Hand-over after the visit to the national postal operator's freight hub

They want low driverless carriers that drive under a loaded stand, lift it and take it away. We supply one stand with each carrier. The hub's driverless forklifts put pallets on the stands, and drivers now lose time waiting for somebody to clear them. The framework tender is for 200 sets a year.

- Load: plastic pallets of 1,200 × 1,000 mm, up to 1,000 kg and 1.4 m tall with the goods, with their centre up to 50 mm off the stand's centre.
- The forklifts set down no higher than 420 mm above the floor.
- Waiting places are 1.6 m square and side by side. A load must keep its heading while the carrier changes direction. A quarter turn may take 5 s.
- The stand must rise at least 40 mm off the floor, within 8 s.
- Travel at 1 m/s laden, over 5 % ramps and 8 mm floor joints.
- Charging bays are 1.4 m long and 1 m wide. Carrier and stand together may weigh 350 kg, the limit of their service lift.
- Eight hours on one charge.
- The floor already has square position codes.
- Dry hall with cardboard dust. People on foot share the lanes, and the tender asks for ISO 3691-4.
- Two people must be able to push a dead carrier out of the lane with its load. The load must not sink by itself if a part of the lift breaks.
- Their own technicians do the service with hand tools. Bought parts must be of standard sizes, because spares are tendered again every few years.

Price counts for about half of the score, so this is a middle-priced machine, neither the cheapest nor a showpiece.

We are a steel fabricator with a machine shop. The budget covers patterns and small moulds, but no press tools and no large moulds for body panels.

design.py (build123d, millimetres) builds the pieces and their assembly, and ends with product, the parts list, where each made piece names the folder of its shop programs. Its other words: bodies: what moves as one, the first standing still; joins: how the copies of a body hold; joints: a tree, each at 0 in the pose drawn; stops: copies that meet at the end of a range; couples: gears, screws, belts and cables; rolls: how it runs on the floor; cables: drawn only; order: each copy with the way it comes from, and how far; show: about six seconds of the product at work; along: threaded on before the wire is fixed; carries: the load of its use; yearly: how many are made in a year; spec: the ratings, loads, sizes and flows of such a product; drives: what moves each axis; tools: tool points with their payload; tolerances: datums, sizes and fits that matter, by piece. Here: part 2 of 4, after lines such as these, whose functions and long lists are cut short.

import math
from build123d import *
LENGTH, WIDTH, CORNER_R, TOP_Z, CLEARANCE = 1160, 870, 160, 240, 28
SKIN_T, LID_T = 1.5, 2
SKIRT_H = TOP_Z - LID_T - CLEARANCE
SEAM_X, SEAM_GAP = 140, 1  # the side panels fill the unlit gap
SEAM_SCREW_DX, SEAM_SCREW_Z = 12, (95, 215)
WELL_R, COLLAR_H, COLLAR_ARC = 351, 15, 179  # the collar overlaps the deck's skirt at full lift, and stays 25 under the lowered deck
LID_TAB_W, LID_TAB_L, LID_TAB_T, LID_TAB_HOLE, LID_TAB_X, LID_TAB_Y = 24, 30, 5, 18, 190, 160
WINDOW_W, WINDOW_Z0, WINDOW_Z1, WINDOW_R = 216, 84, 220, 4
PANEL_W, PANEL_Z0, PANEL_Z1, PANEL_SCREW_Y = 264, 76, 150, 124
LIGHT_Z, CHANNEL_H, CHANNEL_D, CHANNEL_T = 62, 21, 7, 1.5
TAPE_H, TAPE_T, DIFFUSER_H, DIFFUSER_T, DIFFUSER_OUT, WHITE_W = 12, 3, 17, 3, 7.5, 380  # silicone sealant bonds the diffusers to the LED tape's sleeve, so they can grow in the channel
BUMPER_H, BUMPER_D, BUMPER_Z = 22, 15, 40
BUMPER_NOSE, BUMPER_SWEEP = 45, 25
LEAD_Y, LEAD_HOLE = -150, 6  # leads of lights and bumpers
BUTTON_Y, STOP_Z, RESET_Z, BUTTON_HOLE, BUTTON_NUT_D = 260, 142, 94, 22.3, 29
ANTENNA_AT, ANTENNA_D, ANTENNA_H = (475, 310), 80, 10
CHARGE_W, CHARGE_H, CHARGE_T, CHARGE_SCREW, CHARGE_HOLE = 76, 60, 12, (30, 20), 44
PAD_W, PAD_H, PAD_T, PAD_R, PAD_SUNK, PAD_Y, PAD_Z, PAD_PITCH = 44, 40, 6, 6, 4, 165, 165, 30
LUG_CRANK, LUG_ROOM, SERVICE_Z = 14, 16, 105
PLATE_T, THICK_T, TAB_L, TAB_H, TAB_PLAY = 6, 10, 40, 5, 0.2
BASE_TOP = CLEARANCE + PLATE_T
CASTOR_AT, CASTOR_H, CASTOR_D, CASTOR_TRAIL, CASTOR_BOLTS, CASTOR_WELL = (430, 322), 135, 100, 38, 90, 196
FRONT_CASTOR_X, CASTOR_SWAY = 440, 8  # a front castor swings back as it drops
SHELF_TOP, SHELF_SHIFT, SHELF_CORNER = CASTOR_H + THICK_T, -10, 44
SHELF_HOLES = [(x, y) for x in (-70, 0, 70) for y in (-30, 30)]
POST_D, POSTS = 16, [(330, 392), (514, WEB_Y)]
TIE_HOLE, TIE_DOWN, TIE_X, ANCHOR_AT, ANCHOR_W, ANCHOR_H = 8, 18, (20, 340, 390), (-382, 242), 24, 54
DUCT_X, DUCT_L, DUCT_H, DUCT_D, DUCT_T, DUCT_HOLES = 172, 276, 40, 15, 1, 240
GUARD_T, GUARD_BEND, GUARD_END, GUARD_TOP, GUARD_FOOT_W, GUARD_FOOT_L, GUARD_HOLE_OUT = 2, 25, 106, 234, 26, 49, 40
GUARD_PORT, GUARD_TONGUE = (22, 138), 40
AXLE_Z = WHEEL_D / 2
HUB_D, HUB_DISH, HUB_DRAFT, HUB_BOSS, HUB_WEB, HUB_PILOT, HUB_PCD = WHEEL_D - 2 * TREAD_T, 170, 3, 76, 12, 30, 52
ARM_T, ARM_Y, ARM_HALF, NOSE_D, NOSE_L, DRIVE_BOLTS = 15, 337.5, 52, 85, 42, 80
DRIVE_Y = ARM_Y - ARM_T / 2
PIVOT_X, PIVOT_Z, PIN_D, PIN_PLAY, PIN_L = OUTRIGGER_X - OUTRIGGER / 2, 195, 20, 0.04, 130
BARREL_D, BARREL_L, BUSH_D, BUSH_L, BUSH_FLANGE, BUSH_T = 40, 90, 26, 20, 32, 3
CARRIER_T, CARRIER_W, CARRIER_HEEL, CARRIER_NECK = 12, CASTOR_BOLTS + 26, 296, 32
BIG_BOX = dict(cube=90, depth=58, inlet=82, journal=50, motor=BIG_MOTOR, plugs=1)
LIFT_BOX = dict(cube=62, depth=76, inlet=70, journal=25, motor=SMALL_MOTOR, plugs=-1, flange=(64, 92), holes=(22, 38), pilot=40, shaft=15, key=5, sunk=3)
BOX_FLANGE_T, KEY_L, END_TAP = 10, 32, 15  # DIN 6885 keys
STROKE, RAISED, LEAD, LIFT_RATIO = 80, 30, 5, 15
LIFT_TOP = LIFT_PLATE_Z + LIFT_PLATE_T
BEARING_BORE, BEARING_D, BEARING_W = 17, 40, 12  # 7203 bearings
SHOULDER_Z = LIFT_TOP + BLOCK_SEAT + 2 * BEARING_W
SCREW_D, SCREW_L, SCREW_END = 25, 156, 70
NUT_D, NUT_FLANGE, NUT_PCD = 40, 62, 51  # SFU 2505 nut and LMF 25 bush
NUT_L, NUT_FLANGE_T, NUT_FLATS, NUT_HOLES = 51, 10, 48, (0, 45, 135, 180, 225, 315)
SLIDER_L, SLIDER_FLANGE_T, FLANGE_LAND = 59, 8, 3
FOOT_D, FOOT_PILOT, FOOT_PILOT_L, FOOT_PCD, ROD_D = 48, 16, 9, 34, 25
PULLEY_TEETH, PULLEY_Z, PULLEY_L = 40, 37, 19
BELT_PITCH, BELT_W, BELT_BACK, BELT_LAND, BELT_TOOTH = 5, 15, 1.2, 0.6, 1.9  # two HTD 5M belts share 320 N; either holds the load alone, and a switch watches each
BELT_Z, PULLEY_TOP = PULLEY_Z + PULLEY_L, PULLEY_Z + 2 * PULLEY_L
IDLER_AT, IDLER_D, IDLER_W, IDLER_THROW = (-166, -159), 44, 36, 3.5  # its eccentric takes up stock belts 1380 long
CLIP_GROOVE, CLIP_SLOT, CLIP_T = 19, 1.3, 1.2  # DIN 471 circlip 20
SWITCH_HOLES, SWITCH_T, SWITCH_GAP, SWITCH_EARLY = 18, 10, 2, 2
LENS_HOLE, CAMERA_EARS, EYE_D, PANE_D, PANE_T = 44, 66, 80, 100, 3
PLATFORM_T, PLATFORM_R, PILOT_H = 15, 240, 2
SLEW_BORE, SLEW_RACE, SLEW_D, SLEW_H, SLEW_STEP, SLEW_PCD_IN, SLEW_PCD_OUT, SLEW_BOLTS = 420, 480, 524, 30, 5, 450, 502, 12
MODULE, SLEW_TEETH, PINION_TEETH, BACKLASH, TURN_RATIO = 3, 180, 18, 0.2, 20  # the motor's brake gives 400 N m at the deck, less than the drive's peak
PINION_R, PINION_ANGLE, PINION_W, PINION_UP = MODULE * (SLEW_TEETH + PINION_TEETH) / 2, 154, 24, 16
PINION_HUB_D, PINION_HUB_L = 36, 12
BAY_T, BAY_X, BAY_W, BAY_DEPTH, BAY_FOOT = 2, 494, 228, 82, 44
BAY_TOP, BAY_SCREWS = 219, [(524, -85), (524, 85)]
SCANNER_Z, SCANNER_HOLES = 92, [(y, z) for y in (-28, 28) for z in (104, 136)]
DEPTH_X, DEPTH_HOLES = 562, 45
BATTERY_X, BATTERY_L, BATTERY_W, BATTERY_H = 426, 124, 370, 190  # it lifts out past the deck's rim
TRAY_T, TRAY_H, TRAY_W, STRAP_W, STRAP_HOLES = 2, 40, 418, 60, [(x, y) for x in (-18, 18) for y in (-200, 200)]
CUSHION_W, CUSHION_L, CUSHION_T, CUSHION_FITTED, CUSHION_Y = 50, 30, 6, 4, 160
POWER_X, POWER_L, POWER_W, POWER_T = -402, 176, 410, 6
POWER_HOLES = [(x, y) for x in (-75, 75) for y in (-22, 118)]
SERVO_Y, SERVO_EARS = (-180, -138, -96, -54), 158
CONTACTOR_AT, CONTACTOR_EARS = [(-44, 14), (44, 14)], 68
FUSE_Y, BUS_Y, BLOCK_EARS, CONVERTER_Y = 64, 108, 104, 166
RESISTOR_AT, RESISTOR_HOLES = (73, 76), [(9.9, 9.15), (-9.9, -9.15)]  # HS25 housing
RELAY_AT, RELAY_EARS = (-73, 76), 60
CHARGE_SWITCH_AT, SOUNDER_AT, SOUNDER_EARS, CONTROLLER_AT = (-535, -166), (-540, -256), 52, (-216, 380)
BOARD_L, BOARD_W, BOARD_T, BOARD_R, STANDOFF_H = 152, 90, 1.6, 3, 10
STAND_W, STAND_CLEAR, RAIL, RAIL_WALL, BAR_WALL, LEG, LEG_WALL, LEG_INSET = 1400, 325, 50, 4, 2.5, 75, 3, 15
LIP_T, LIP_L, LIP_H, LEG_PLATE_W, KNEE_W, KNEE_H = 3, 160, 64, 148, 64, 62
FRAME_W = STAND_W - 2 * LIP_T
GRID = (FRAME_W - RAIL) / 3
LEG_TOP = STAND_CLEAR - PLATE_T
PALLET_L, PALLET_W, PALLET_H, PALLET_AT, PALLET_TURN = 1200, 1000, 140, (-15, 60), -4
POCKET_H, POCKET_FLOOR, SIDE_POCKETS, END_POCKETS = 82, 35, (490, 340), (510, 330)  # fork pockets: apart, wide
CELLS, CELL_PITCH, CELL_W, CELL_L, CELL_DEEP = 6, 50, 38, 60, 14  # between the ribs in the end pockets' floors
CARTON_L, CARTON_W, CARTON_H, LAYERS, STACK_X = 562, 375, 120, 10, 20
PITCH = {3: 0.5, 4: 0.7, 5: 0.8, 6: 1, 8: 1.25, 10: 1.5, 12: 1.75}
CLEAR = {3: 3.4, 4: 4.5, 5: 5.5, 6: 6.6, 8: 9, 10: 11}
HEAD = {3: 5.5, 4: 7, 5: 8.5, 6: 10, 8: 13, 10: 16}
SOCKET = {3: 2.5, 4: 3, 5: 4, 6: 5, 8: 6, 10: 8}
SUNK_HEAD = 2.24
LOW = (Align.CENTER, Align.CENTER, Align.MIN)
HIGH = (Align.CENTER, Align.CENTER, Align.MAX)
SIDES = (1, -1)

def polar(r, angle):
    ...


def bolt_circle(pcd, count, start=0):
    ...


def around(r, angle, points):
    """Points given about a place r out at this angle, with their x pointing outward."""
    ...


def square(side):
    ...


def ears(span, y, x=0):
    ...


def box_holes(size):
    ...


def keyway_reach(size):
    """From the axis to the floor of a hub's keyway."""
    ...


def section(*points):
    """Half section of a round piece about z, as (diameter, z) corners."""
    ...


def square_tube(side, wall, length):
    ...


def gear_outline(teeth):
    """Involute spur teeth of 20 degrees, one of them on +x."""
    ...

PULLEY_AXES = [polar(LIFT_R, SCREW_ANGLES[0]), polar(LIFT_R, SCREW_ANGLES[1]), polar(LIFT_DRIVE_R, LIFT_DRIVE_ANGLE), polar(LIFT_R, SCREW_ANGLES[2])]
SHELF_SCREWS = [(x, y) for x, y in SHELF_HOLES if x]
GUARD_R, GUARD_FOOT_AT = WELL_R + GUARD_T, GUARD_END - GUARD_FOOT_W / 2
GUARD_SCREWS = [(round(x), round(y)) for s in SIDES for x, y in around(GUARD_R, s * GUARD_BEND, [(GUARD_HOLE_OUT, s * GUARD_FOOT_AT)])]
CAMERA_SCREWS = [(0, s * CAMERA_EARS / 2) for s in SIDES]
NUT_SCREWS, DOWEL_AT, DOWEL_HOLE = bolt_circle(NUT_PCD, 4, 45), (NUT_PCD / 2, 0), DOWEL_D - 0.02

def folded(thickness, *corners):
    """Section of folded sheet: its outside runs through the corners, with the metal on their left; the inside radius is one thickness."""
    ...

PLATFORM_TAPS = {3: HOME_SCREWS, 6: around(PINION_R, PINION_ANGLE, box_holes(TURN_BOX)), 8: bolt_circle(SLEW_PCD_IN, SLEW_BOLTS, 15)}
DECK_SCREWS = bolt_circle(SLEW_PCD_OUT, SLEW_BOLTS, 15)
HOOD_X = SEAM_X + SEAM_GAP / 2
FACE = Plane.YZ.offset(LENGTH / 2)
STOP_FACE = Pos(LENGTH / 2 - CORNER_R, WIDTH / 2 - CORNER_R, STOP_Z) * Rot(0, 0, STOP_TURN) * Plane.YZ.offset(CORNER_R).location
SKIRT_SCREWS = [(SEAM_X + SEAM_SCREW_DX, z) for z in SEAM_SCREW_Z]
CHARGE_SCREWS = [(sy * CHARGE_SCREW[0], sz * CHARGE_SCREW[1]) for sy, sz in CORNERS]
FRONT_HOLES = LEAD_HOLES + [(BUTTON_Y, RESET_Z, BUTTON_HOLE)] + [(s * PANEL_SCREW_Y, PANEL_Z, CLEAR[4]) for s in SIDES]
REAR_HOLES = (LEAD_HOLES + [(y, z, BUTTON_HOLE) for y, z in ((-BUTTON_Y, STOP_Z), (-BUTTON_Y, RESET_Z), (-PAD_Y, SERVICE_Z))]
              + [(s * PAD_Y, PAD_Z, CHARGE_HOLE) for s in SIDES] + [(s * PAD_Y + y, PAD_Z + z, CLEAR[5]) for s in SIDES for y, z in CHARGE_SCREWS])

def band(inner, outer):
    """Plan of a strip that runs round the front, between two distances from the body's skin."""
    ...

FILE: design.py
def end_skirt(sill, holes):
    with BuildPart() as skirt:
        extrude(Pos(0, 0, CLEARANCE) * band(-SKIN_T, 0), amount=SKIRT_H)
        with BuildSketch(FACE):
            with Locations((0, sill)):
                RectangleRounded(WINDOW_W, WINDOW_Z1 - sill, WINDOW_R, align=(Align.CENTER, Align.MIN))
            for y, z, d in holes:
                with Locations((y, z)):
                    Circle(d / 2)
        extrude(amount=-SKIN_T, mode=Mode.SUBTRACT)
        with Locations(STOP_FACE):
            Hole(BUTTON_HOLE / 2, 2 * SKIN_T)
        with Locations(Plane.XZ), Locations(*SKIRT_SCREWS):
            Hole(CLEAR[6] / 2)
    return skirt.part


def make_front_skirt():
    return end_skirt(WINDOW_Z0, FRONT_HOLES)


def make_rear_skirt():
    return end_skirt(PANEL_Z1, REAR_HOLES)


POST_SCREWS = [(x, s * y) for x, y in POSTS for s in SIDES]
LID_TABS = [tab for s in SIDES for tab in ((LENGTH / 2 - SKIN_T - LID_TAB_HOLE, s * LID_TAB_Y, 0), (LID_TAB_X, s * (WIDTH / 2 - SKIN_T - LID_TAB_HOLE), s * 90))]
LID_SCREWS = POST_SCREWS + [(x, y) for x, y, _ in LID_TABS]


def make_lid_tab():
    """Its +x edge is welded inside the skirt's rim."""
    with BuildPart() as tab:
        with BuildSketch() as outline:
            with Locations((LID_TAB_HOLE, 0)):
                Rectangle(LID_TAB_L, LID_TAB_W, align=(Align.MAX, Align.CENTER))
            fillet(outline.vertices().group_by(Axis.X)[0], 6)
            Circle(2.5, mode=Mode.SUBTRACT)  # M5
        extrude(amount=LID_TAB_T)
    return tab.part


def make_top_cover():
    """It comes off alone and opens the battery, controllers and drives; the skirt stays on with its wiring."""
    with BuildPart() as cover:
        with BuildSketch():
            RectangleRounded(LENGTH, WIDTH, CORNER_R)
            Circle(WELL_R + LID_T, mode=Mode.SUBTRACT)
            split(bisect_by=Plane.YZ.offset(SEAM_GAP / 2))
            with Locations(*LID_SCREWS):
                Circle(CLEAR[6] / 2, mode=Mode.SUBTRACT)
            with Locations(ANTENNA_AT):
                Circle(6.5, mode=Mode.SUBTRACT)
        extrude(amount=LID_T)
    return cover.part


def make_well_collar():
    with BuildPart() as collar:
        with BuildSketch(Plane.XZ.rotated((0, 0, -COLLAR_ARC / 2))), Locations((WELL_R, 0)):
            Rectangle(LID_T, COLLAR_H, align=(Align.MIN, Align.MIN))
        revolve(axis=Axis.Z, revolution_arc=COLLAR_ARC)
    return collar.part


SIDE_SCREWS = [(s * (SEAM_X - SEAM_SCREW_DX), z) for s in SIDES for z in SEAM_SCREW_Z]


def make_side_panel():
    with BuildPart() as panel:
        with BuildSketch():
            with Locations((0, CLEARANCE)):
                RectangleRounded(2 * SEAM_X - SEAM_GAP, SKIRT_H - 0.5, 1.5, align=(Align.CENTER, Align.MIN))
            with Locations(*SIDE_SCREWS):
                Circle(CLEAR[6] / 2, mode=Mode.SUBTRACT)
        extrude(amount=SKIN_T)
    return panel.part


def make_light_channel():
    with BuildPart() as channel:
        extrude(band(0, CHANNEL_D), amount=CHANNEL_H / 2, both=True)
        extrude(band(CHANNEL_T, CHANNEL_D + 1), amount=CHANNEL_H / 2 - CHANNEL_T, both=True, mode=Mode.SUBTRACT)
        with Locations(FACE), Locations((LEAD_Y, 0)):
            Hole(LEAD_HOLE / 2)
    return channel.part


def make_corner_diffuser():
    with BuildPart() as diffuser:
        extrude(band(DIFFUSER_OUT - DIFFUSER_T, DIFFUSER_OUT), amount=DIFFUSER_H / 2, both=True)
        split(bisect_by=Plane.ZX.offset(WHITE_W / 2 + 0.5))
    return diffuser.part


def make_end_diffuser():
    with BuildPart() as diffuser:
        Box(WHITE_W, DIFFUSER_H, DIFFUSER_T, align=LOW)
    return diffuser.part


def make_end_panel():
    with BuildPart() as panel:
        with BuildSketch():
            RectangleRounded(PANEL_W, PANEL_Z1 - PANEL_Z0, 2)
            with GridLocations(2 * PANEL_SCREW_Y, 0, 2, 1):
                Circle(CLEAR[4] / 2, mode=Mode.SUBTRACT)
        extrude(amount=SKIN_T)
    return panel.part


PAD_SCREWS, TERMINAL_AT = ears(PAD_PITCH, 0), (0, LUG_CRANK / 2)


def make_charge_plate():
    """It only insulates and locates its pad; the lug passes through it."""
    with BuildPart() as plate:
        with BuildSketch():
            RectangleRounded(CHARGE_W, CHARGE_H, 6)
            SlotCenterToCenter(LUG_CRANK, LUG_ROOM, rotation=90, mode=Mode.SUBTRACT)
            with Locations(*CHARGE_SCREWS):
                Circle(2.5, mode=Mode.SUBTRACT)  # M5
            with Locations(*PAD_SCREWS):
                Circle(2, mode=Mode.SUBTRACT)  # M4
        extrude(amount=CHARGE_T)
        with BuildSketch(Plane.XY.offset(CHARGE_T)):
            RectangleRounded(PAD_W + 0.6, PAD_H + 0.6, PAD_R + 0.3)
        extrude(amount=-PAD_SUNK, mode=Mode.SUBTRACT)
    return plate.part


def make_charge_pad():
    """The terminal clamps the lug straight onto its back: no plastic is in that grip."""
    with BuildPart() as pad:
        with BuildSketch():
            RectangleRounded(PAD_W, PAD_H, PAD_R)
        extrude(amount=PAD_T)
        for m, spots in ((6, [TERMINAL_AT]), (4, PAD_SCREWS)):
            with Locations(*[(x, y, PAD_T) for x, y in spots]):
                CounterSinkHole(CLEAR[m] / 2, m * SUNK_HEAD / 2, PAD_T, 90)
    return pad.part


# Carriers of the electrics

BAY_FOOT_W = BAY_W - 6 * BAY_T
BAY_WING_Z, BAY_WING_TOP, BAY_KEY_HOLE = BASE_TOP + 3 * BAY_T, BAY_TOP - 3 * BAY_T, 11
BAY_PORT_X, BAY_PORT_Z, BAY_PORT_D = 530, (116, 192), 25
DEPTH_SCREWS = [(DEPTH_X, s * DEPTH_HOLES / 2) for s in SIDES]


def make_sensor_bay():
    """A back wall with a foot, two wings and a roof: it shuts the window off from the inside."""
    front, middle = BAY_X + BAY_DEPTH, (BAY_WING_Z + BAY_WING_TOP) / 2
    with BuildPart() as bay:
        extrude(Plane.XZ * folded(BAY_T, (BAY_X, middle), (BAY_X, BASE_TOP), (BAY_X + BAY_FOOT, BASE_TOP)), amount=BAY_FOOT_W / 2, both=True)
        extrude(Plane.XZ * folded(BAY_T, (front, BAY_TOP), (BAY_X, BAY_TOP), (BAY_X, middle)), amount=BAY_FOOT_W / 2, both=True)
        extrude(Plane.XY.offset(middle) * folded(BAY_T, (front, BAY_W / 2), (BAY_X, BAY_W / 2), (BAY_X, -BAY_W / 2), (front, -BAY_W / 2)), amount=middle - BAY_WING_Z, both=True)
        with Locations(*BAY_SCREWS):
            Hole(CLEAR[6] / 2)
        with Locations(*[(x, y, BAY_TOP) for x, y in BAY_SCREWS]):  # for the key
            Hole(BAY_KEY_HOLE / 2, BAY_T)
        with Locations(*DEPTH_SCREWS):
            Hole(CLEAR[3] / 2)
        with Locations(Plane.YZ.offset(BAY_X + BAY_T)), Locations(*SCANNER_HOLES):
            Hole(CLEAR[5] / 2, BAY_T)
        with Locations(Plane.XZ), Locations(*[(BAY_PORT_X, z) for z in BAY_PORT_Z]):
            Hole(BAY_PORT_D / 2)
    return bay.part


TRAY_HALF = BATTERY_L / 2 + 0.5 + TRAY_T


def make_battery_tray():
    with BuildPart() as tray:
        extrude(Plane.XZ * folded(TRAY_T, (-TRAY_HALF, TRAY_H), (-TRAY_HALF, 0), (TRAY_HALF, 0), (TRAY_HALF, TRAY_H)), amount=TRAY_W / 2, both=True)
        with Locations(*STRAP_HOLES):
            Hole(CLEAR[6] / 2)
    return tray.part


STRAP_HALF, STRAP_TOP = BATTERY_W / 2 + 0.5 + TRAY_T, BATTERY_H + CUSHION_FITTED + TRAY_T


def make_battery_pad():
    """Foam, squeezed by a third at each stiff corner of the strap."""
    with BuildPart() as pad:
        with BuildSketch():
            RectangleRounded(CUSHION_W, CUSHION_L, 5)
        extrude(amount=CUSHION_T)
    return pad.part


def make_battery_strap():
    with BuildPart() as strap:
        outside = [(TRAY_W / 2, TRAY_T), (STRAP_HALF, TRAY_T), (STRAP_HALF, STRAP_TOP), (-STRAP_HALF, STRAP_TOP), (-STRAP_HALF, TRAY_T), (-TRAY_W / 2, TRAY_T)]
        extrude(Plane.YZ * folded(TRAY_T, *outside), amount=STRAP_W / 2, both=True)
        with Locations(*STRAP_HOLES):
            Hole(CLEAR[6] / 2)
    return strap.part


UNIT_SCREWS = ([p for y in (*SERVO_Y, CONVERTER_Y) for p in ears(SERVO_EARS, y)] + [p for x, y in CONTACTOR_AT for p in ears(CONTACTOR_EARS, y, x)]
               + [p for y in (FUSE_Y, BUS_Y) for p in ears(BLOCK_EARS, y)] + [(RELAY_AT[0], RELAY_AT[1] + s * RELAY_EARS / 2) for s in SIDES])
RESISTOR_SCREWS = [(RESISTOR_AT[0] + x, RESISTOR_AT[1] + y) for x, y in RESISTOR_HOLES]


def make_power_panel():
    """Leads the servo drives' heat into the chassis."""
    with BuildPart() as panel:
        with BuildSketch():
            RectangleRounded(POWER_L, POWER_W, 6)
            with Locations(*POWER_HOLES):
                Circle(CLEAR[6] / 2, mode=Mode.SUBTRACT)
            with Locations(*UNIT_SCREWS):
                Circle(2, mode=Mode.SUBTRACT)  # M4
            with Locations(*RESISTOR_SCREWS):
                Circle(1.5, mode=Mode.SUBTRACT)  # M3
        extrude(amount=POWER_T)
    return panel.part


GUARD_Z = SHELF_TOP + STANDOFF_H
GUARD_EDGE, GUARD_HALF = GUARD_Z + 2.5 * GUARD_T, GUARD_R * math.tan(math.radians(GUARD_BEND / 2))


def guard_tongue(y, z):
    with BuildSketch() as tongue, Locations((y, z)):
        Rectangle(GUARD_TONGUE, GUARD_TONGUE, align=(Align.CENTER, Align.MIN))
        Circle(GUARD_TONGUE / 2)
        Circle(BAY_PORT_D / 2, mode=Mode.SUBTRACT)
    return tongue.sketch


def make_cable_guard():
    """Fences the wiring at the rear off from the deck's skirt, and reaches 10 lower than the skirt does; its tongue holds the lift's leads down."""
    half = [(GUARD_R, GUARD_HALF), *around(GUARD_R, GUARD_BEND, [(0, GUARD_END)])]
    foot = folded(GUARD_T, (WELL_R, GUARD_EDGE + GUARD_T), (WELL_R, GUARD_Z), (GUARD_R + GUARD_FOOT_L, GUARD_Z))
    with BuildPart() as guard:
        extrude(Plane.XY.offset(GUARD_EDGE) * folded(GUARD_T, *[(x, -y) for x, y in half[::-1]], *half), amount=GUARD_TOP - GUARD_EDGE, dir=(0, 0, 1))
        for s in SIDES:
            extrude(Plane.XZ.rotated((0, 0, s * GUARD_BEND)).offset(-s * GUARD_FOOT_AT) * foot, amount=GUARD_FOOT_W / 2, both=True)
        extrude(Plane.YZ.offset(WELL_R) * guard_tongue(*GUARD_PORT), amount=GUARD_T)
        with Locations(*[(x, y, GUARD_Z) for x, y in GUARD_SCREWS]):
            Hole(CLEAR[5] / 2)
    return guard.part


def make_interface_board():
    with BuildPart() as board:
        with BuildSketch():
            RectangleRounded(BOARD_L, BOARD_W, BOARD_R)
            with Locations(*SHELF_HOLES):
                Circle(2.15, mode=Mode.SUBTRACT)
        extrude(amount=BOARD_T)
    return board.part


# Stand

LONG_RAIL_L, CROSS_RAIL_L, SHORT_BAR_L, LEG_L = FRAME_W - 2 * LIP_T, FRAME_W - 2 * RAIL, GRID - RAIL, LEG_TOP - LIP_T


def make_long_rail():
    return square_tube(RAIL, RAIL_WALL, LONG_RAIL_L)


def make_cross_rail():
    return square_tube(RAIL, RAIL_WALL, CROSS_RAIL_L)


def make_short_bar():
    return square_tube(RAIL, BAR_WALL, SHORT_BAR_L)


def make_stand_leg():
    return square_tube(LEG, LEG_WALL, LEG_L)


def make_leg_plate():
    """Its origin is the frame's corner."""
    with BuildPart() as plate:
        with BuildSketch() as outline:
            Polygon((0, 0), (-LEG_PLATE_W, 0), (-LEG_PLATE_W, -RAIL), (-RAIL, -LEG_PLATE_W), (0, -LEG_PLATE_W), align=None)
            fillet(outline.vertices().sort_by_distance((0, 0, 0))[0], LIP_T + 1)
        extrude(amount=PLATE_T)
    return plate.part


def make_leg_foot():
    with BuildPart() as foot:
        with BuildSketch():
            RectangleRounded(LEG, LEG, 2 * LEG_WALL)
            Circle(4, mode=Mode.SUBTRACT)  # vent
        extrude(amount=LIP_T)
    return foot.part


def make_leg_gusset():
    with BuildPart() as gusset:
        with BuildSketch():
            Polygon((0, 0), (0, -KNEE_H), (3, -KNEE_H), (KNEE_W - 4, -5), (KNEE_W - 4, 0), align=None)
        extrude(amount=LIP_T)
    return gusset.part


def make_corner_lip():
    """Its origin is the stand's outer corner."""
    with BuildPart() as lip:
        extrude(folded(LIP_T, (0, -LIP_L), (0, 0), (-LIP_L, 0)), amount=LIP_H, dir=(0, 0, 1))
    return lip.part


# Standard parts

def screw(m, length, head):
    """A socket screw with this head section; it bears on z = 0."""
    with BuildPart() as part:
        top = head[-1][1]
        revolve(section((0, -length), (m - 1.2, -length), (m, 0.6 - length), *head, (0, top)), Axis.Z)
        with BuildSketch(Plane.XY.offset(top)):
            RegularPolygon(SOCKET[m] / 2 * (1 if top == m else 0.8), 6, major_radius=False)
        extrude(amount=-0.55 * m if top == m else -0.4 * m, mode=Mode.SUBTRACT)
    return part.part


def make_cap_screw(m, length):  # ISO 4762
    return screw(m, length, [(m, 0), (HEAD[m], 0), (HEAD[m], 0.9 * m), (HEAD[m] - 0.16 * m, m)])


def make_button_screw(m, length):  # ISO 7380
    return screw(m, length, [(m, 0), (1.9 * m, 0), (1.9 * m, 0.08 * m), (1.72 * m, 0.22 * m), (0.8 * m, 0.55 * m)])


def make_sunk_screw(m, length):  # ISO 10642
    return screw(m, length, [(m, (1 - SUNK_HEAD) * m / 2), (SUNK_HEAD * m, 0)])


def make_nut(m, flats, height, collar=0):
    with BuildPart() as nut:
        with BuildSketch():
            RegularPolygon(flats / 2, 6, major_radius=False)
        extrude(amount=height)
        Cylinder(flats / 2 - 0.5, height + collar, align=LOW)
        Hole(m / 2)
    return nut.part


def make_washer(bore, outer, thickness):
    with BuildPart() as washer:
        Cylinder(outer / 2, thickness, align=LOW)
        Hole(bore / 2)
    return washer.part


STANDOFF_FLATS, STANDOFF_THREAD = 7, 8


def make_standoff():
    undercut = 1.5 * PITCH[4]
    with BuildPart() as standoff:
        Cylinder(0.59 * STANDOFF_FLATS, STANDOFF_H, align=LOW)
        chamfer(standoff.edges().filter_by(GeomType.CIRCLE), 0.08 * STANDOFF_FLATS)
        with BuildSketch():
            RegularPolygon(STANDOFF_FLATS / 2, 6, major_radius=False, rotation=30)
        extrude(amount=STANDOFF_H, mode=Mode.INTERSECT)
        with Locations((0, 0, STANDOFF_H)):
            Cylinder(2, STANDOFF_THREAD, align=HIGH, mode=Mode.SUBTRACT)
        Cylinder(2 - 0.65 * PITCH[4], undercut, align=HIGH)
        with Locations((0, 0, -undercut)):
            Cylinder(2, STANDOFF_THREAD - undercut, align=HIGH)
        chamfer(standoff.edges().group_by(Axis.Z)[0], 0.6 * PITCH[4])
    return standoff.part


def make_dowel(d, length, lead):
    with BuildPart() as pin:
        Cylinder(d / 2, length, align=LOW)
        chamfer(pin.edges().filter_by(GeomType.CIRCLE), lead)
    return pin.part


def make_key(size):
    with BuildPart() as key:
        with BuildSketch():
            SlotOverall(KEY_L, size["key"])
        extrude(amount=size["key"])
        chamfer(key.faces().sort_by(Axis.Z)[0].edges() + key.faces().sort_by(Axis.Z)[-1].edges(), 0.3)
    return key.part


def keyway(size, z):
    """Floor of a keyway on the +x side of a shaft about z."""
    with BuildSketch(Plane.YZ.offset(size["shaft"] / 2 - size["sunk"])) as floor, Locations((0, z)):
        SlotOverall(KEY_L, size["key"], rotation=90)
    return floor.sketch


def make_circlip():
    inner, back, lug, gap = CLIP_GROOVE / 2, 2.6, 4, 3.6
    with BuildPart() as clip:
        with BuildSketch():
            with Locations((0, 0.2 * back)):
                Circle(inner + 0.8 * back)
            with Locations(*ears(gap + lug, -0.6 * inner)):
                Rectangle(lug, inner + lug, align=(Align.CENTER, Align.MAX))
            Circle(inner + lug, mode=Mode.INTERSECT)
            Circle(inner, mode=Mode.SUBTRACT)
            Rectangle(gap, inner + 2 * lug, align=(Align.CENTER, Align.MAX), mode=Mode.SUBTRACT)
            with Locations(*ears(gap + lug, -math.sqrt((inner + lug / 2) ** 2 - (gap + lug) ** 2 / 4))):
                Circle(1, mode=Mode.SUBTRACT)
        extrude(amount=CLIP_T)
    return clip.part


def make_pivot_bush():
    """Sold 0.035 to 0.056 over size, for a press fit in H7; drawn as pressed."""
    with BuildPart() as bush:
        end = BUSH_T - BUSH_L
        revolve(section((PIN_D, end), (BUSH_D - 1.2, end), (BUSH_D, end + 0.6), (BUSH_D, 0), (BUSH_FLANGE, 0), (BUSH_FLANGE, BUSH_T), (PIN_D + 1.2, BUSH_T), (PIN_D, BUSH_T - 0.6)), Axis.Z)
    return bush.part


def make_bearing_ring(bore, outer, width, which):
    """The inner ring carries the row of balls, the outer ring its groove."""
    step = (outer - bore) / 3
    face, edge, play = (bore, bore + step, 0) if which == "inner" else (outer, outer - step, 0.02)
    crown, low, high = outer - 0.7 * step + 2 * play, 0.3 * width - play, 0.7 * width + play
    with BuildPart() as ring:
        revolve(section((face, 0), (edge, 0), (edge, low), (crown, low), (crown, high), (edge, high), (edge, width), (face, width)), Axis.Z)
    return ring.part


def make_lock_nut():  # KM 3
    with BuildPart() as nut:
        revolve(section((BEARING_BORE, 0), (24, 0), (28, -1.2), (28, -5), (BEARING_BORE, -5)), Axis.Z)
        with PolarLocations(14, 4):
            Box(4, 4, 10, mode=Mode.SUBTRACT)
    return nut.part


def make_grommet():
    with BuildPart() as grommet:
        t, d = BAY_T / 2, BAY_PORT_D
        revolve(section((19, -t - 2), (d + 5, -t - 2), (d + 5, -t), (d, -t), (d, t), (d + 5, t), (d + 5, t + 2), (19, t + 2)), Axis.Z)
    return grommet.part



PLUG_APART, PLUG_H, PLUG_L, PLUG_W = 11, 18, 24, 18


def make_motor_case(size):
    """Flange face on z = 0, brake and encoder at the rear, two plugs on +x."""
    frame, length = size["frame"], size["length"]
    with BuildPart() as case:
        with BuildSketch():
            RectangleRounded(frame, frame, 5)
        extrude(amount=-length)
        with BuildSketch(Plane.XY.offset(-size["flange"])), PolarLocations(size["pcd"] / 2 + 6, 4, 45):  # room for the screws
            SlotCenterToCenter(12, HEAD[size["bolt"]] + 3)
        extrude(amount=-length, mode=Mode.SUBTRACT)
        with BuildSketch(Plane.XY.offset(-0.55 * length), Plane.XY.offset(-0.82 * length)):  # seams of brake and encoder
            Rectangle(frame + 2, frame + 2)
            Rectangle(frame - 2, frame - 2, mode=Mode.SUBTRACT)
        extrude(amount=-1.5, mode=Mode.SUBTRACT)
        Cylinder(size["pilot"] / 2, 3, align=LOW)
        with Locations(*bolt_circle(size["pcd"], 4, 45)):
            Hole(size["hole"] / 2)
        with Locations(*[(frame / 2 + PLUG_H / 2 - 1, s * PLUG_APART, -size["plug"]) for s in SIDES]):
            Box(PLUG_H + 2, PLUG_W, PLUG_L)
        revolve(rotor_section(size, 0.05), Axis.Z, mode=Mode.SUBTRACT)
    return case.part


def rotor_section(size, gap):
    shaft, core, front, back = size["shaft"] + 2 * gap, 0.55 * size["frame"] + 2 * gap, gap - 20, -gap - 0.5 * size["length"]
    end = -gap - 0.9 * size["length"]
    return section((0, size["reach"]), (shaft, size["reach"]), (shaft, front), (core, front), (core, back), (shaft, back), (shaft, end), (0, end))


def make_motor_rotor(size):
    with BuildPart() as rotor:
        revolve(rotor_section(size, 0), Axis.Z)
        with BuildSketch(Plane.YZ), Locations((0, size["reach"] / 2 + 2)):  # its key
            SlotOverall(size["reach"] - 8, size["key"], rotation=90)
        extrude(amount=size["shaft"] / 2 + 0.4 * size["key"])
    return rotor.part


def inlet(size):
    """Where the motor bolts to a gearbox, whose output points up z from its mounting face."""
    return Plane((size["inlet"], 0, -size["depth"]), x_dir=(0, 0, size["plugs"]), z_dir=(-1, 0, 0))


def input_section(size, gap):
    shaft, reach = size["motor"]["shaft"], size["inlet"] - size["journal"] / 2 - 1
    hub = shaft + 16 + 2 * gap
    return section((0, 6 - gap), (hub, 6 - gap), (hub, 38 + gap), (shaft + 2 * gap, 38 + gap), (shaft + 2 * gap, reach + 40 * gap), (0, reach + 40 * gap))


def make_gearbox_input(size):
    motor = size["motor"]
    with BuildPart() as hub:
        revolve(input_section(size, 0), Axis.Z)
        with BuildSketch():
            Circle(motor["shaft"] / 2)
            Rectangle(motor["shaft"] / 2 + 0.45 * motor["key"], motor["key"], align=(Align.MIN, Align.CENTER))
        extrude(amount=motor["reach"] + 1, mode=Mode.SUBTRACT)
    return hub.part


def bevel_head(size):
    """Bevel stage and motor adapter of a right-angle gearbox."""
    motor = size["motor"]
    with BuildPart() as head:
        with Locations((0, 0, -size["depth"])):
            Box(size["cube"], size["cube"], size["cube"])
        chamfer(head.edges().filter_by(Axis.X), 4)
        with BuildSketch(inlet(size)):
            RectangleRounded(motor["frame"], motor["frame"], 5)
        extrude(amount=16)
        with Locations(inlet(size)):
            Cylinder(motor["frame"] / 2 - 2, size["inlet"] - size["cube"] / 2 + 1, align=LOW)
            Cylinder(motor["pilot"] / 2, 4, align=LOW, mode=Mode.SUBTRACT)
            Cylinder(motor["shaft"] / 2 + 4, 7, align=LOW, mode=Mode.SUBTRACT)
            with Locations(*bolt_circle(motor["pcd"], 4, 45)):
                Cylinder(motor["bolt"] / 2, 13, align=LOW, mode=Mode.SUBTRACT)
        revolve(inlet(size) * input_section(size, 0.05), Axis(inlet(size).origin, (1, 0, 0)), mode=Mode.SUBTRACT)
    return head.part


def wheel_flange_section(gap):
    journal, flange, end = BIG_BOX["journal"] + 2 * gap, 72 + 2 * gap, -gap - BIG_BOX["depth"] - 25
    return section((0, end), (journal, end), (journal, -gap), (flange + 6, -gap), (flange + 6, 16 + gap), (flange, 16 + gap), (flange, NOSE_L),
                   (HUB_PILOT - 0.04, NOSE_L), (HUB_PILOT - 0.04, NOSE_L + 7), (HUB_PILOT - 2, NOSE_L + 8), (0, NOSE_L + 8))


def make_wheel_gearbox():
    with BuildPart() as case:
        add(bevel_head(BIG_BOX))
        with BuildSketch():
            RectangleRounded(100, 100, 8)
            with Locations(*square(DRIVE_BOLTS)):
                Circle(4, mode=Mode.SUBTRACT)  # M8
        extrude(amount=-12)
        Cylinder(40, 14, align=HIGH)
        Cylinder(NOSE_D / 2 - 0.02, NOSE_L - 6, align=LOW)
        revolve(wheel_flange_section(0.05), Axis.Z, mode=Mode.SUBTRACT)
    return case.part


def make_wheel_flange():
    with BuildPart() as flange:
        revolve(wheel_flange_section(0), Axis.Z)
        with Locations(*[(x, y, NOSE_L) for x, y in bolt_circle(HUB_PCD, 6)]):
            Hole(4, 17)  # M8
    return flange.part


def output_section(size, shoulder, tip, gap):
    shaft, journal, end = size["shaft"], size["journal"] + 2 * gap, -gap - size["depth"] - 18
    carrier = size["cube"] - 14 + 2 * gap
    return section((0, end), (journal, end), (journal, -36 - gap), (carrier, -36 - gap), (carrier, gap - 16), (journal, gap - 16), (journal, shoulder),
                   (shaft, shoulder), (shaft, tip - 0.5), (shaft - 1, tip), (0, tip))


def make_axis_gearbox(size):
    with BuildPart() as case:
        add(bevel_head(size))
        with BuildSketch():
            RectangleRounded(*size["flange"], 8)
            with Locations(*box_holes(size)):
                Circle(CLEAR[6] / 2, mode=Mode.SUBTRACT)
        extrude(amount=-BOX_FLANGE_T)
        Cylinder(size["cube"] / 2 - 1, size["depth"] - size["cube"] / 2 + 1, align=HIGH)
        Cylinder(size["pilot"] / 2 - 0.02, 3, align=LOW)
        revolve(output_section(size, 10, 20, 0.05), Axis.Z, mode=Mode.SUBTRACT)
    return case.part


def make_output_shaft(size, shoulder, tip, key_at):
    with BuildPart() as shaft:
        revolve(output_section(size, shoulder, tip, 0), Axis.Z)
        extrude(keyway(size, key_at), amount=size["key"], mode=Mode.SUBTRACT)
        with Locations((0, 0, tip)):
            Hole(3, END_TAP)  # M6
    return shaft.part


LIFT_TIP, TURN_TIP, TURN_KEY_Z = LIFT_TOP - PULLEY_Z - 1, PINION_UP + PINION_W - 0.5, PINION_UP + (PINION_W - PINION_HUB_L) / 2
PULLEY_R = PULLEY_TEETH * BELT_PITCH / (2 * math.pi)

def make_ball_screw():
    """Bought with its end machined; z = 0 is the shoulder on the bearings."""
    journal, end = SHOULDER_Z - PULLEY_TOP, LIFT_BOX["shaft"]
    with BuildPart() as spindle:
        revolve(section((0, -SCREW_END), (end - 1, -SCREW_END), (end, 0.5 - SCREW_END), (end, -journal), (BEARING_BORE - 0.6, -journal), (BEARING_BORE, 0.3 - journal),
                        (BEARING_BORE, 0), (SCREW_D, 0), (SCREW_D, SCREW_L - 1.2), (SCREW_D - 2.4, SCREW_L), (0, SCREW_L)), Axis.Z)
        extrude(keyway(LIFT_BOX, BELT_Z - SHOULDER_Z), amount=LIFT_BOX["key"], mode=Mode.SUBTRACT)
        with Locations(Location((0, 0, -SCREW_END), (180, 0, 0))):
            Hole(3, END_TAP)  # M6
    return spindle.part


def flanged_tube(length, flange_t, bore):
    """Section of a ball nut or ball bush; the flange's seat is z = 0."""
    top = length - flange_t
    return section((bore, -flange_t), (NUT_FLANGE, -flange_t), (NUT_FLANGE, 0), (NUT_D - 0.04, 0), (NUT_D - 0.04, top - 0.8), (NUT_D - 1.6, top), (bore, top))


def make_ball_nut():  # DIN 69051 form B
    with BuildPart() as nut:
        revolve(flanged_tube(NUT_L, NUT_FLANGE_T, SCREW_D + 0.1), Axis.Z)
        Box(2 * NUT_FLANGE, NUT_FLATS, 2 * NUT_L, mode=Mode.INTERSECT)
        with Locations(*[polar(NUT_PCD / 2, a) for a in NUT_HOLES]):
            Hole(CLEAR[6] / 2)
    return nut.part


def make_ball_bush():  # LMF 25
    with BuildPart() as bush:
        revolve(flanged_tube(SLIDER_L, SLIDER_FLANGE_T, ROD_D + 0.04), Axis.Z)
        with Locations(*[Location((x, y, -SLIDER_FLANGE_T), (180, 0, 0)) for x, y in NUT_SCREWS]):
            CounterBoreHole(CLEAR[5] / 2, 4.5, SLIDER_FLANGE_T - FLANGE_LAND, SLIDER_FLANGE_T)
    return bush.part


def make_pulley():
    """Two share each key, and the end washer clamps them to the shaft's shoulder."""
    tip, flange = PULLEY_R - BELT_LAND, 1.5
    with BuildPart() as pulley:
        with BuildSketch():
            Circle(tip)
            with PolarLocations(tip, PULLEY_TEETH):
                SlotOverall(2 * BELT_TOOTH + 0.6, 3.3, mode=Mode.SUBTRACT)
        extrude(amount=PULLEY_L)
        with Locations((0, 0, 0), (0, 0, PULLEY_L - flange)):
            Cylinder(35, flange, align=LOW)
        Hole(LIFT_BOX["shaft"] / 2)
        Box(keyway_reach(LIFT_BOX), LIFT_BOX["key"], PULLEY_L, align=(Align.MIN, Align.CENTER, Align.MIN), mode=Mode.SUBTRACT)
    return pulley.part


# The belt's wheels anticlockwise, with their pitch radii; the idler runs on its back
BELT_WHEELS = [*[(axis, PULLEY_R) for axis in PULLEY_AXES[:3]], (IDLER_AT, -IDLER_D / 2 - BELT_BACK), (PULLEY_AXES[3], PULLEY_R)]


def belt_laps():
    """For each wheel: centre, radius, heading on arrival, wrap, and the length of the run that follows."""
    runs = []
    for (a, ra), (b, rb) in zip(BELT_WHEELS, BELT_WHEELS[1:] + BELT_WHEELS[:1]):
        apart = math.dist(a, b)
        runs.append((math.atan2(b[1] - a[1], b[0] - a[0]) + math.asin((ra - rb) / apart), math.sqrt(apart ** 2 - (ra - rb) ** 2)))
    return [(centre, r, runs[k - 1][0], math.remainder(runs[k][0] - runs[k - 1][0], math.tau), runs[k][1]) for k, (centre, r) in enumerate(BELT_WHEELS)]


BELT_LAPS = belt_laps()
BELT_STARTS = [sum(r * wrap + run for _, r, _, wrap, run in BELT_LAPS[:k]) for k in range(len(BELT_LAPS) + 1)]
BELT_TEETH = round(BELT_STARTS[-1] / BELT_PITCH)
BELT_STEP = BELT_STARTS[-1] / BELT_TEETH


def belt_point(along, out):
    along %= BELT_STARTS[-1]
    k = max(k for k, start in enumerate(BELT_STARTS[:-1]) if start <= along)
    (x, y), r, heading, wrap, _ = BELT_LAPS[k]
    on_wheel = min(along - BELT_STARTS[k], r * wrap)
    heading, beyond = heading + on_wheel / r, along - BELT_STARTS[k] - on_wheel
    return x + (r + out) * math.sin(heading) + beyond * math.cos(heading), y - (r + out) * math.cos(heading) + beyond * math.sin(heading)


def pulley_turn(k):
    """The angle at which wheel k meshes with the belt, its key facing outward."""
    _, r, heading, wrap, _ = BELT_LAPS[k]
    tooth = round((BELT_STARTS[k] + r * wrap / 2) / BELT_STEP) * BELT_STEP
    return math.degrees(heading + (tooth - BELT_STARTS[k]) / r) - 90


def make_belt():
    back = []
    for start, end, (_, r, _, wrap, _) in zip(BELT_STARTS, BELT_STARTS[1:], BELT_LAPS):
        arc = [belt_point(start + f * r * wrap, BELT_BACK) for f in (0, 0.5, 1)]
        back += [Edge.make_three_point_arc(*arc), Edge.make_line(arc[-1], belt_point(end, BELT_BACK))]
    tooth = [(-1.6, 0), (-0.9, BELT_TOOTH), (0.9, BELT_TOOTH), (1.6, 0)]
    teeth = Wire.make_polygon([belt_point(k * BELT_STEP + u, -BELT_LAND - depth) for k in range(BELT_TEETH) for u, depth in tooth])
    with BuildPart() as belt:
        extrude(Face(Wire(back), [teeth]), amount=BELT_W / 2, both=True)
    return belt.part


def make_slew_inner():
    with BuildPart() as ring:
        row = [(SLEW_RACE - 2, 12), (SLEW_RACE + 8, 17), (SLEW_RACE - 2, 22)]
        revolve(section((SLEW_BORE + 1, 0), (SLEW_RACE - 2, 0), *row, (SLEW_RACE - 2, SLEW_H), (SLEW_BORE, SLEW_H), (SLEW_BORE, 0.5)), Axis.Z)
        with Locations(*[(x, y, SLEW_H) for x, y in PLATFORM_TAPS[8]]):
            CounterBoreHole(CLEAR[8] / 2, 7.5, 11, SLEW_H)
    return ring.part


def make_slew_outer():
    top, bore = SLEW_STEP + SLEW_H + PILOT_H, SLEW_RACE - 1.9
    with BuildPart() as ring:
        extrude(Pos(0, 0, SLEW_STEP) * gear_outline(SLEW_TEETH), amount=PINION_W - 2, dir=(0, 0, 1))
        revolve(section((0, SLEW_STEP + 1), (SLEW_D, SLEW_STEP + 1), (SLEW_D, top - 0.5), (SLEW_D - 1, top), (0, top)), Axis.Z)
        revolve(section((0, 0), (bore, 0), (bore, 12), (bore + 10, 17), (bore, 22), (bore, top), (0, top)), Axis.Z, mode=Mode.SUBTRACT)
        with Locations(*[(x, y, top) for x, y in DECK_SCREWS]):
            Hole(4, 20)  # M8
    return ring.part


CASTOR_PLATE_T, CASTOR_AXLE = 8, CASTOR_D / 2 - CASTOR_H


def make_castor_top():
    with BuildPart() as top:
        with BuildSketch():
            RectangleRounded(CARRIER_W, CARRIER_W, 10)
            with Locations(*square(CASTOR_BOLTS)):
                Circle(CLEAR[8] / 2, mode=Mode.SUBTRACT)
        extrude(amount=-CASTOR_PLATE_T)
        revolve(section((0, -1), (56, -1), (56, -12), (68, -12), (68, -18), (0, -18)), Axis.Z)
    return top.part


def make_castor_fork():
    with BuildPart() as fork:
        revolve(section((56.1, -9), (88, -9), (88, -26), (0, -26), (0, -18.05), (68.1, -18.05), (68.1, -11.95), (56.1, -11.95)), Axis.Z)
        with BuildSketch(Plane.XZ):
            Polygon((-40, -25), (-CASTOR_TRAIL - 16, CASTOR_AXLE), (16 - CASTOR_TRAIL, CASTOR_AXLE), (30, -25), align=None)
            with Locations((-CASTOR_TRAIL, CASTOR_AXLE)):
                Circle(16)
                Circle(7.55, mode=Mode.SUBTRACT)
        extrude(amount=8, both=True)
    return fork.part


def make_castor_wheels():
    half = [(15, 8.2), (30, 8.2), (30, 9), (CASTOR_D - 4, 9), (CASTOR_D, 11), (CASTOR_D, 33), (CASTOR_D - 4, 35), (CASTOR_D - 24, 35), (CASTOR_D - 24, 32), (22, 32), (22, 35), (0, 35)]
    with BuildPart() as wheels:
        revolve(section(*[(d, -z) for d, z in half[::-1]], *half), Axis.Z)
    return wheels.part



EAR_T, SOCKET_H = 3, 8
SERVO = dict(foot=(170, 34), box=(146, 34, 80), holes=ears(SERVO_EARS, 0), sockets=[(x, 0) for x in (30, 8, -14, -36, -60, 52)])
CONVERTER = dict(foot=(170, 64), box=(146, 64, 48), holes=ears(SERVO_EARS, 0), sockets=[(x, y) for y in (-16, 16) for x in (30, -10, -50)])
FUSE = dict(foot=(116, 40), box=(92, 40, 42), holes=ears(BLOCK_EARS, 0), sockets=[(x, y) for y in (-10, 10) for x in (36, 12, -12, -36)])
BUS = dict(foot=(116, 40), box=(92, 40, 36), holes=ears(BLOCK_EARS, 0), sockets=[(x, y) for y in (-10, 10) for x in (36, 18, 0, -18, -36)])
RELAY = dict(foot=(70, 24), box=(52, 24, 36), holes=ears(RELAY_EARS, 0), sockets=[(x, 0) for x in (17, 0, -17)])
CONTROLLER = dict(foot=(152, 76), box=(126, 88, 48), holes=SHELF_SCREWS, sockets=[(x, y) for y in (-30, -10, 10, 30) for x in (-48, -24, 0, 24, 48)])
RADIO = dict(foot=(152, 76), box=(126, 76, 32), holes=SHELF_SCREWS, sockets=[(x, -15) for x in (-45, -15, 15, 45)])


def make_unit(size):
    """A ribbed case on a foot with screw holes, its sockets on top."""
    length, width, height = size["box"]
    with BuildPart() as unit:
        with BuildSketch():
            RectangleRounded(*size["foot"], 3)
            with Locations(*size["holes"]):
                Circle(CLEAR[4] / 2, mode=Mode.SUBTRACT)
        extrude(amount=EAR_T)
        Box(length, width, height, align=LOW)
        with Locations((0, 0, 8)), GridLocations(14, width, int(length / 14) - 1, 2):
            Box(7, 6, height, align=LOW, mode=Mode.SUBTRACT)
        with Locations(*[(x, y, height) for x, y in size["sockets"]]):
            Box(15, 18, SOCKET_H, align=LOW)
    return unit.part


CONTACTOR_H, CONTACTOR_STUDS = 70, [(-14, 0), (14, 0), (0, -16)]


def make_contactor():
    with BuildPart() as contactor:
        with BuildSketch():
            RectangleRounded(80, 52, 12)
            with Locations(*ears(CONTACTOR_EARS, 0)):
                Circle(CLEAR[4] / 2, mode=Mode.SUBTRACT)
        extrude(amount=EAR_T)
        Cylinder(25, CONTACTOR_H - 12, align=LOW)
        with Locations(*CONTACTOR_STUDS):
            Cylinder(6, CONTACTOR_H, align=LOW)
    return contactor.part


RESISTOR_L, RESISTOR_FOOT_T, RESISTOR_TAGS, RESISTOR_TAG_Z = 27.3, 2, 51, 8


def make_resistor():
    with BuildPart() as resistor:
        with BuildSketch():
            RectangleRounded(28, RESISTOR_L, 2)
            with Locations(*RESISTOR_HOLES):
                Circle(1.6, mode=Mode.SUBTRACT)
        extrude(amount=RESISTOR_FOOT_T)
        Box(14, RESISTOR_L, 14.6, align=LOW)
        with Locations((0, 0, RESISTOR_TAG_Z)):
            Box(4, RESISTOR_TAGS, 1, align=HIGH)
    return resistor.part


LUG_PALM_T, LUG_BARREL, TERMINAL_WASHER_T = 2, 14, 1.6


def make_cable_lug():
    """Its palm seats on z = 0; the wire leaves along -z."""
    with BuildPart() as lug:
        with BuildSketch():
            with Locations((LUG_CRANK / 2, 0)):
                SlotCenterToCenter(LUG_CRANK, 11)
            Circle(3.2, mode=Mode.SUBTRACT)
        extrude(amount=-LUG_PALM_T)
        with Locations((LUG_CRANK, 0)):
            Cylinder(3.4, LUG_BARREL, align=HIGH)
    return lug.part


TIE_W, TIE_T, TIE_LOOP, TIE_BEHIND = 3.6, 1.2, 34, 18


def make_cable_tie():
    """Drawn tight through a tie hole and over the plate's edge, which is z = 0."""
    height = TIE_DOWN - math.sqrt(TIE_HOLE ** 2 - TIE_W ** 2) / 2
    with BuildPart() as tie:
        with BuildSketch(Plane.YZ), Locations((0, -height / 2)):
            RectangleRounded(TIE_LOOP + 2 * TIE_T, height + 2 * TIE_T, 2 + TIE_T)
            RectangleRounded(TIE_LOOP, height, 2, mode=Mode.SUBTRACT)
        extrude(amount=TIE_W / 2, both=True)
        Box(6, 5, 4.5, align=LOW)
    return tie.part


def make_motor_tie(size):
    """Drawn round a motor and its two leads, so that they don't bend at the plugs."""
    half = size["frame"] / 2
    side = [(-half, -half), (half, -half), (half + PLUG_H - 2, -PLUG_APART - 6)]
    with BuildSketch() as inside:
        Polygon(*side, *[(x, -y) for x, y in side[::-1]], align=None)
        fillet(inside.vertices(), 5)
    with BuildPart() as tie:
        extrude(offset(inside.sketch, TIE_T, mode=Mode.PRIVATE) - inside.sketch, amount=TIE_W / 2, both=True)
        with Locations((side[-1][0], 0)):
            Box(4.5, 6, 5, align=(Align.MIN, Align.CENTER, Align.CENTER))
    return tie.part


DUCT_MOUTH, DUCT_BARB = 35, 0.5


def duct_length(half):
    """A length of trunking along x, from half of its section."""
    with BuildPart() as length:
        with BuildSketch(Plane.YZ):
            Polygon(*half, *[(-y, z) for y, z in half[::-1]], align=None)
        extrude(amount=DUCT_L / 2, both=True)
    return length.part


def make_cable_duct():
    """Its back, z = 0, lies on a web."""
    side, lip, top = DUCT_H / 2, DUCT_MOUTH / 2, DUCT_D - DUCT_T
    with BuildPart() as duct:
        add(duct_length([(side, 0), (side, top), (lip, top), (lip, top - DUCT_T), (side - DUCT_T, top - DUCT_T), (side - DUCT_T, DUCT_T)]))
        with Locations(*ears(DUCT_HOLES, 0)):
            Hole(CLEAR[4] / 2)
    return duct.part


def make_duct_cover():
    side, lip, under, catch = DUCT_H / 2, DUCT_MOUTH / 2, DUCT_D - DUCT_T, DUCT_D - 2 * DUCT_T
    return duct_length([(lip - DUCT_T, under), (lip - DUCT_T, catch - DUCT_T), (lip - DUCT_BARB, catch - DUCT_T), (lip + DUCT_BARB, catch), (lip, catch), (lip, under), (side, under), (side, DUCT_D)])


BATTERY_PLUGS, BATTERY_PLUG_X, BATTERY_PLUG_W, BATTERY_PLUG_L = (175, 155, 135), -46, 22, 27  # angled plugs for plus, minus and CAN, high on its right end, where a hand reaches them


def make_battery():
    with BuildPart() as pack:
        Box(BATTERY_L, BATTERY_W, BATTERY_H, align=LOW)
        fillet(pack.edges(), 5)
        with Locations((0, 0, BATTERY_H)), GridLocations(0, 240, 1, 2):  # grips
            Box(90, 36, 22, align=HIGH, mode=Mode.SUBTRACT)
            Box(90, 14, 8, align=HIGH)
        with Locations(*[(BATTERY_PLUG_X, -BATTERY_W / 2, z) for z in BATTERY_PLUGS]):
            Box(BATTERY_PLUG_W, 2 * BATTERY_PLUG_L, 16)
    return pack.part


SCANNER_W, SCANNER_H, SCANNER_HEAD = 80, 58, 37


def make_scanner():
    """Its back is x = 0; the beam leaves through the head."""
    with BuildPart() as scanner:
        with BuildSketch():
            RectangleRounded(SCANNER_W, SCANNER_W, 5, align=(Align.MIN, Align.CENTER))
        extrude(amount=SCANNER_H)
        with Locations(Plane.YZ), Locations(*[(y, z - SCANNER_Z) for y, z in SCANNER_HOLES]):
            Cylinder(2.5, 11, align=LOW, mode=Mode.SUBTRACT)  # M5
    return scanner.part


def make_scanner_window():
    with BuildPart() as head:
        revolve(section((0, 0), (58, 0), (70, SCANNER_HEAD - 7), (74, SCANNER_HEAD - 7), (74, SCANNER_HEAD - 2), (70, SCANNER_HEAD), (0, SCANNER_HEAD)), Axis.Z)
    return head.part


def make_depth_camera():
    """Hangs from z = 0 and looks along x."""
    with BuildPart() as camera:
        with BuildSketch(Plane.YZ), Locations((0, -12.5)):
            SlotOverall(90, 25)
        extrude(amount=12.5, both=True)
        with Locations(Plane.YZ.offset(12.5)), Locations(*[(y, -12.5) for y in (-32, -17, 3, 32)]):
            Hole(5, 1.5)
        with Locations(*[(0, y) for _, y in DEPTH_SCREWS]):
            Hole(1.5, 6)  # M3
    return camera.part


def make_code_camera():
    """Looks down z through the plate that it is screwed to."""
    with BuildPart() as camera:
        with BuildSketch():
            RectangleRounded(44, CAMERA_EARS + 12, 4)
            with Locations(*CAMERA_SCREWS):
                Circle(CLEAR[4] / 2, mode=Mode.SUBTRACT)
        extrude(amount=EAR_T)
        Box(44, 44, 28, align=LOW)
        revolve(section((0, -5), (16, -5), (20, -8), (38, -8), (38, 0), (0, 0)), Axis.Z)
    return camera.part


SWITCH_LAND = 6.5


def make_proximity_switch():
    with BuildPart() as switch:
        Box(28, 16, SWITCH_T, align=LOW)
        with Locations((0, 0, SWITCH_T)), GridLocations(SWITCH_HOLES, 0, 2, 1):
            CounterBoreHole(CLEAR[3] / 2, 3.1, SWITCH_T - SWITCH_LAND)
    return switch.part


def make_sounder():
    with BuildPart() as sounder:
        with BuildSketch():
            SlotOverall(SOUNDER_EARS + 14, 36, rotation=90)
            with GridLocations(0, SOUNDER_EARS, 1, 2):
                Circle(CLEAR[4] / 2, mode=Mode.SUBTRACT)
        extrude(amount=EAR_T)
        Cylinder(18, 28, align=LOW)
        with Locations((0, 0, 28)):
            Hole(4, 6)
    return sounder.part


ANTENNA_STUD = 14


def make_antenna():
    with BuildPart() as antenna:
        Cylinder(ANTENNA_D / 2, ANTENNA_H, align=LOW)
        fillet(antenna.edges().sort_by(Axis.Z)[-1], 4)
        Cylinder(6, ANTENNA_STUD, align=HIGH)
    return antenna.part


LEGEND_T, BUTTON_NECK, BUTTON_DEEP, BUTTON_TRAVEL = 1, 13, 47, 5
LATCH_D, LATCH_L, LATCH_BARB, LATCH_WALL, STEM_COLLAR = 16, 12, 0.4, 1.2, 19.5  # the contact block snaps on a slit spigot of the neck; a collar keeps the stem in


def latch(bore):
    """The spigot with its barb, from the end of the neck."""
    barb = -BUTTON_NECK - LATCH_L + 2
    return section((bore, -BUTTON_NECK), (LATCH_D, -BUTTON_NECK), (LATCH_D, barb), (LATCH_D + 2 * LATCH_BARB, barb), (LATCH_D - 2 * LATCH_BARB, barb - 2), (bore, barb - 2))


def make_button_body(collar):
    """Its collar seats on z = 0."""
    with BuildPart() as body:
        revolve(section((0, -BUTTON_NECK), (22, -BUTTON_NECK), (22, 0), (29.5, 0), (29.5, collar - 1), (27.5, collar), (18.1, collar), (18.1, 1.1),
                        (STEM_COLLAR + 0.1, 1.1), (STEM_COLLAR + 0.1, -6), (0, -6)), Axis.Z)
        revolve(latch(LATCH_D - 2 * LATCH_WALL), Axis.Z)
        with Locations((0, 0, -BUTTON_NECK)), PolarLocations(0, 2, angular_range=180):
            Box(2 * LATCH_D, 4, LATCH_L, align=HIGH, mode=Mode.SUBTRACT)
    return body.part


def make_stop_head():
    with BuildPart() as head:
        revolve(section((0, -1), (STEM_COLLAR, -1), (STEM_COLLAR, 1), (18, 1), (18, 13), (30, 13), (40, 16), (40, 23), (32, 26), (0, 27)), Axis.Z)
    return head.part


def make_reset_cap():
    with BuildPart() as cap:
        revolve(section((0, -1), (STEM_COLLAR, -1), (STEM_COLLAR, 1), (18, 1), (18, 9), (0, 10)), Axis.Z)
    return cap.part


def make_contact_block(length, width):
    with BuildPart() as block:
        with Locations((0, 0, -BUTTON_NECK)):
            Box(length, width, BUTTON_DEEP - BUTTON_NECK, align=HIGH)
        revolve(latch(0), Axis.Z, mode=Mode.SUBTRACT)
    return block.part


def make_isolator_knob():
    with BuildPart() as knob:
        revolve(section((0, -6), (STEM_COLLAR, -6), (STEM_COLLAR, 1), (18, 1), (18, 4.2), (40, 4.2), (40, 10), (0, 10)), Axis.Z)
        with Locations((0, 0, 10)):
            Box(10, 38, 14, align=LOW)
    return knob.part


SERVICE_DEEP = 30


def make_service_socket():
    """Drawn with its cap on; its flange seats on z = 0."""
    with BuildPart() as socket:
        revolve(section((0, -SERVICE_DEEP), (20, -SERVICE_DEEP), (20, -BUTTON_NECK), (22, -BUTTON_NECK), (22, 0), (30, 0), (30, 3), (26, 3), (26, 9), (24, 10), (0, 10)), Axis.Z)
    return socket.part


LEAD_END = LENGTH / 2 - 16


def make_led_tape():
    with BuildPart() as tape:
        extrude(band(CHANNEL_T, CHANNEL_T + TAPE_T), amount=TAPE_H / 2, both=True)
        with BuildSketch(Plane.YZ.offset(LEAD_END)), Locations((LEAD_Y, 0)):
            Circle(2.5)
        extrude(amount=LENGTH / 2 + CHANNEL_T + 1 - LEAD_END)
    return tape.part


def make_bumper():
    side, r, nose = WIDTH / 2 + BUMPER_D, CORNER_R + BUMPER_D, LENGTH / 2 + BUMPER_NOSE
    heel = LENGTH / 2 - CORNER_R + r * math.tan(math.radians(90 - BUMPER_SWEEP) / 2)
    half = [(0, -side), (heel, -side), (nose, (nose - heel) / math.tan(math.radians(BUMPER_SWEEP)) - side)]
    with BuildPart() as bumper:
        with BuildSketch() as plan:
            Polygon(*half, *[(x, -y) for x, y in half[::-1]], align=None)
            fillet(plan.vertices().group_by(Axis.X)[1], r)
            fillet(plan.vertices().group_by(Axis.X)[-1], BUMPER_NOSE)
        extrude(amount=BUMPER_H / 2, both=True)
        fillet(bumper.edges().filter_by(Plane.XY).filter_by(lambda e: e.center().X > 1), 7)
        with BuildSketch():
            RectangleRounded(LENGTH, WIDTH, CORNER_R)
        extrude(amount=BUMPER_H, both=True, mode=Mode.SUBTRACT)
        split(bisect_by=Plane.YZ.offset(HOOD_X))
        with BuildSketch(Plane.YZ.offset(LEAD_END)), Locations((LEAD_Y, 0)):
            Circle(2.5)
        extrude(amount=LENGTH / 2 + 1 - LEAD_END)
    return bumper.part


# The load

def make_pallet():
    with BuildPart() as pallet:
        with BuildSketch():
            RectangleRounded(PALLET_L, PALLET_W, 30)
        extrude(amount=PALLET_H)
        for plane, (apart, width) in ((Plane.XZ, SIDE_POCKETS), (Plane.YZ, END_POCKETS)):
            with BuildSketch(plane), Locations((0, POCKET_FLOOR + POCKET_H / 2)), GridLocations(apart, 0, 2, 1):
                RectangleRounded(width, POCKET_H, 14)
            extrude(amount=PALLET_L, both=True, mode=Mode.SUBTRACT)
        with BuildSketch(Plane.XY.offset(POCKET_FLOOR)), GridLocations(PALLET_L, END_POCKETS[0], 2, 2), GridLocations(0, CELL_PITCH, 1, CELLS):
            Rectangle(2 * CELL_L, CELL_W)
        extrude(amount=-CELL_DEEP, mode=Mode.SUBTRACT)
        with BuildSketch(*[Plane.XY.offset(z) for z in (12, 26, 108, 122)]):  # grooves that hold the wrapping film
            with GridLocations(PALLET_L, PALLET_W, 2, 2):
                Rectangle(70, 70)
            RectangleRounded(PALLET_L - 8, PALLET_W - 8, 30, mode=Mode.SUBTRACT)
        extrude(amount=6, mode=Mode.SUBTRACT)
    return pallet.part


def make_cartons():
    """Five cartons a layer, wrapped as one load."""
    length, width, seam = 3 * CARTON_W, CARTON_L + CARTON_W, 8
    with BuildPart(mode=Mode.PRIVATE) as layer:
        Box(length, width, CARTON_H, align=LOW)
        chamfer(layer.edges().filter_by(Plane.XY), seam / 2)
    with BuildPart() as stack:
        with Locations(*[(0, 0, k * CARTON_H) for k in range(LAYERS)]):
            add(layer.part)
        with BuildSketch(Plane.XY.offset(LAYERS * CARTON_H)):
            with Locations((0, CARTON_L - width / 2)):
                Rectangle(length, seam)
            with Locations(*[(s * CARTON_W / 2, (CARTON_L - width) / 2) for s in SIDES]):
                Rectangle(seam, CARTON_L)
            with Locations((0, CARTON_L / 2)):
                Rectangle(seam, CARTON_W)
        extrude(amount=-LAYERS * CARTON_H, mode=Mode.SUBTRACT)
        Box(length - 1.5 * seam, width - 1.5 * seam, LAYERS * CARTON_H - seam, align=LOW)
    return stack.part

# Places

HOME, FLIP, LIFTED = Location(), Rot(180, 0, 0), Pos(0, 0, RAISED)
ENDS = [HOME, Rot(0, 0, 180)]
QUARTERS = [Rot(0, 0, 90 * k) for k in range(4)]


def facing(point, way, x=None):
    return Plane(point, x_dir=x, z_dir=way).location


def upright(x, y, z, thickness, heading=0):
    """Stands a flat piece on edge, its middle plane through (x, y)."""
    return Pos(x, y, z) * Rot(0, 0, heading) * Rot(90, 0, 0) * Pos(0, 0, -thickness / 2)


def fit(piece, places, points=((0, 0),), z=0, turn=HOME):
    """Copies of a piece at these points of each place."""
    return [place * Pos(x, y, z) * turn * piece for place in places for x, y in points]


def station(r, angle, z):
    return Rot(0, 0, angle) * Pos(r, 0, z)


CASTORS = [Pos(x, s * CASTOR_AT[1], CASTOR_H) for x in (FRONT_CASTOR_X, -CASTOR_AT[0]) for s in SIDES]
RADIO_AT, BOARD_AT = [place * Pos(-SHELF_SHIFT, 0, THICK_T) for place in CASTORS[2:]]
SAFETY_AT, COMPUTER_AT = [Pos(CONTROLLER_AT[0], s * CONTROLLER_AT[1], BASE_TOP) for s in SIDES]
WHEEL_BOXES = [facing((0, s * DRIVE_Y, AXLE_Z), (0, s, 0), (-1, 0, 0)) for s in SIDES]
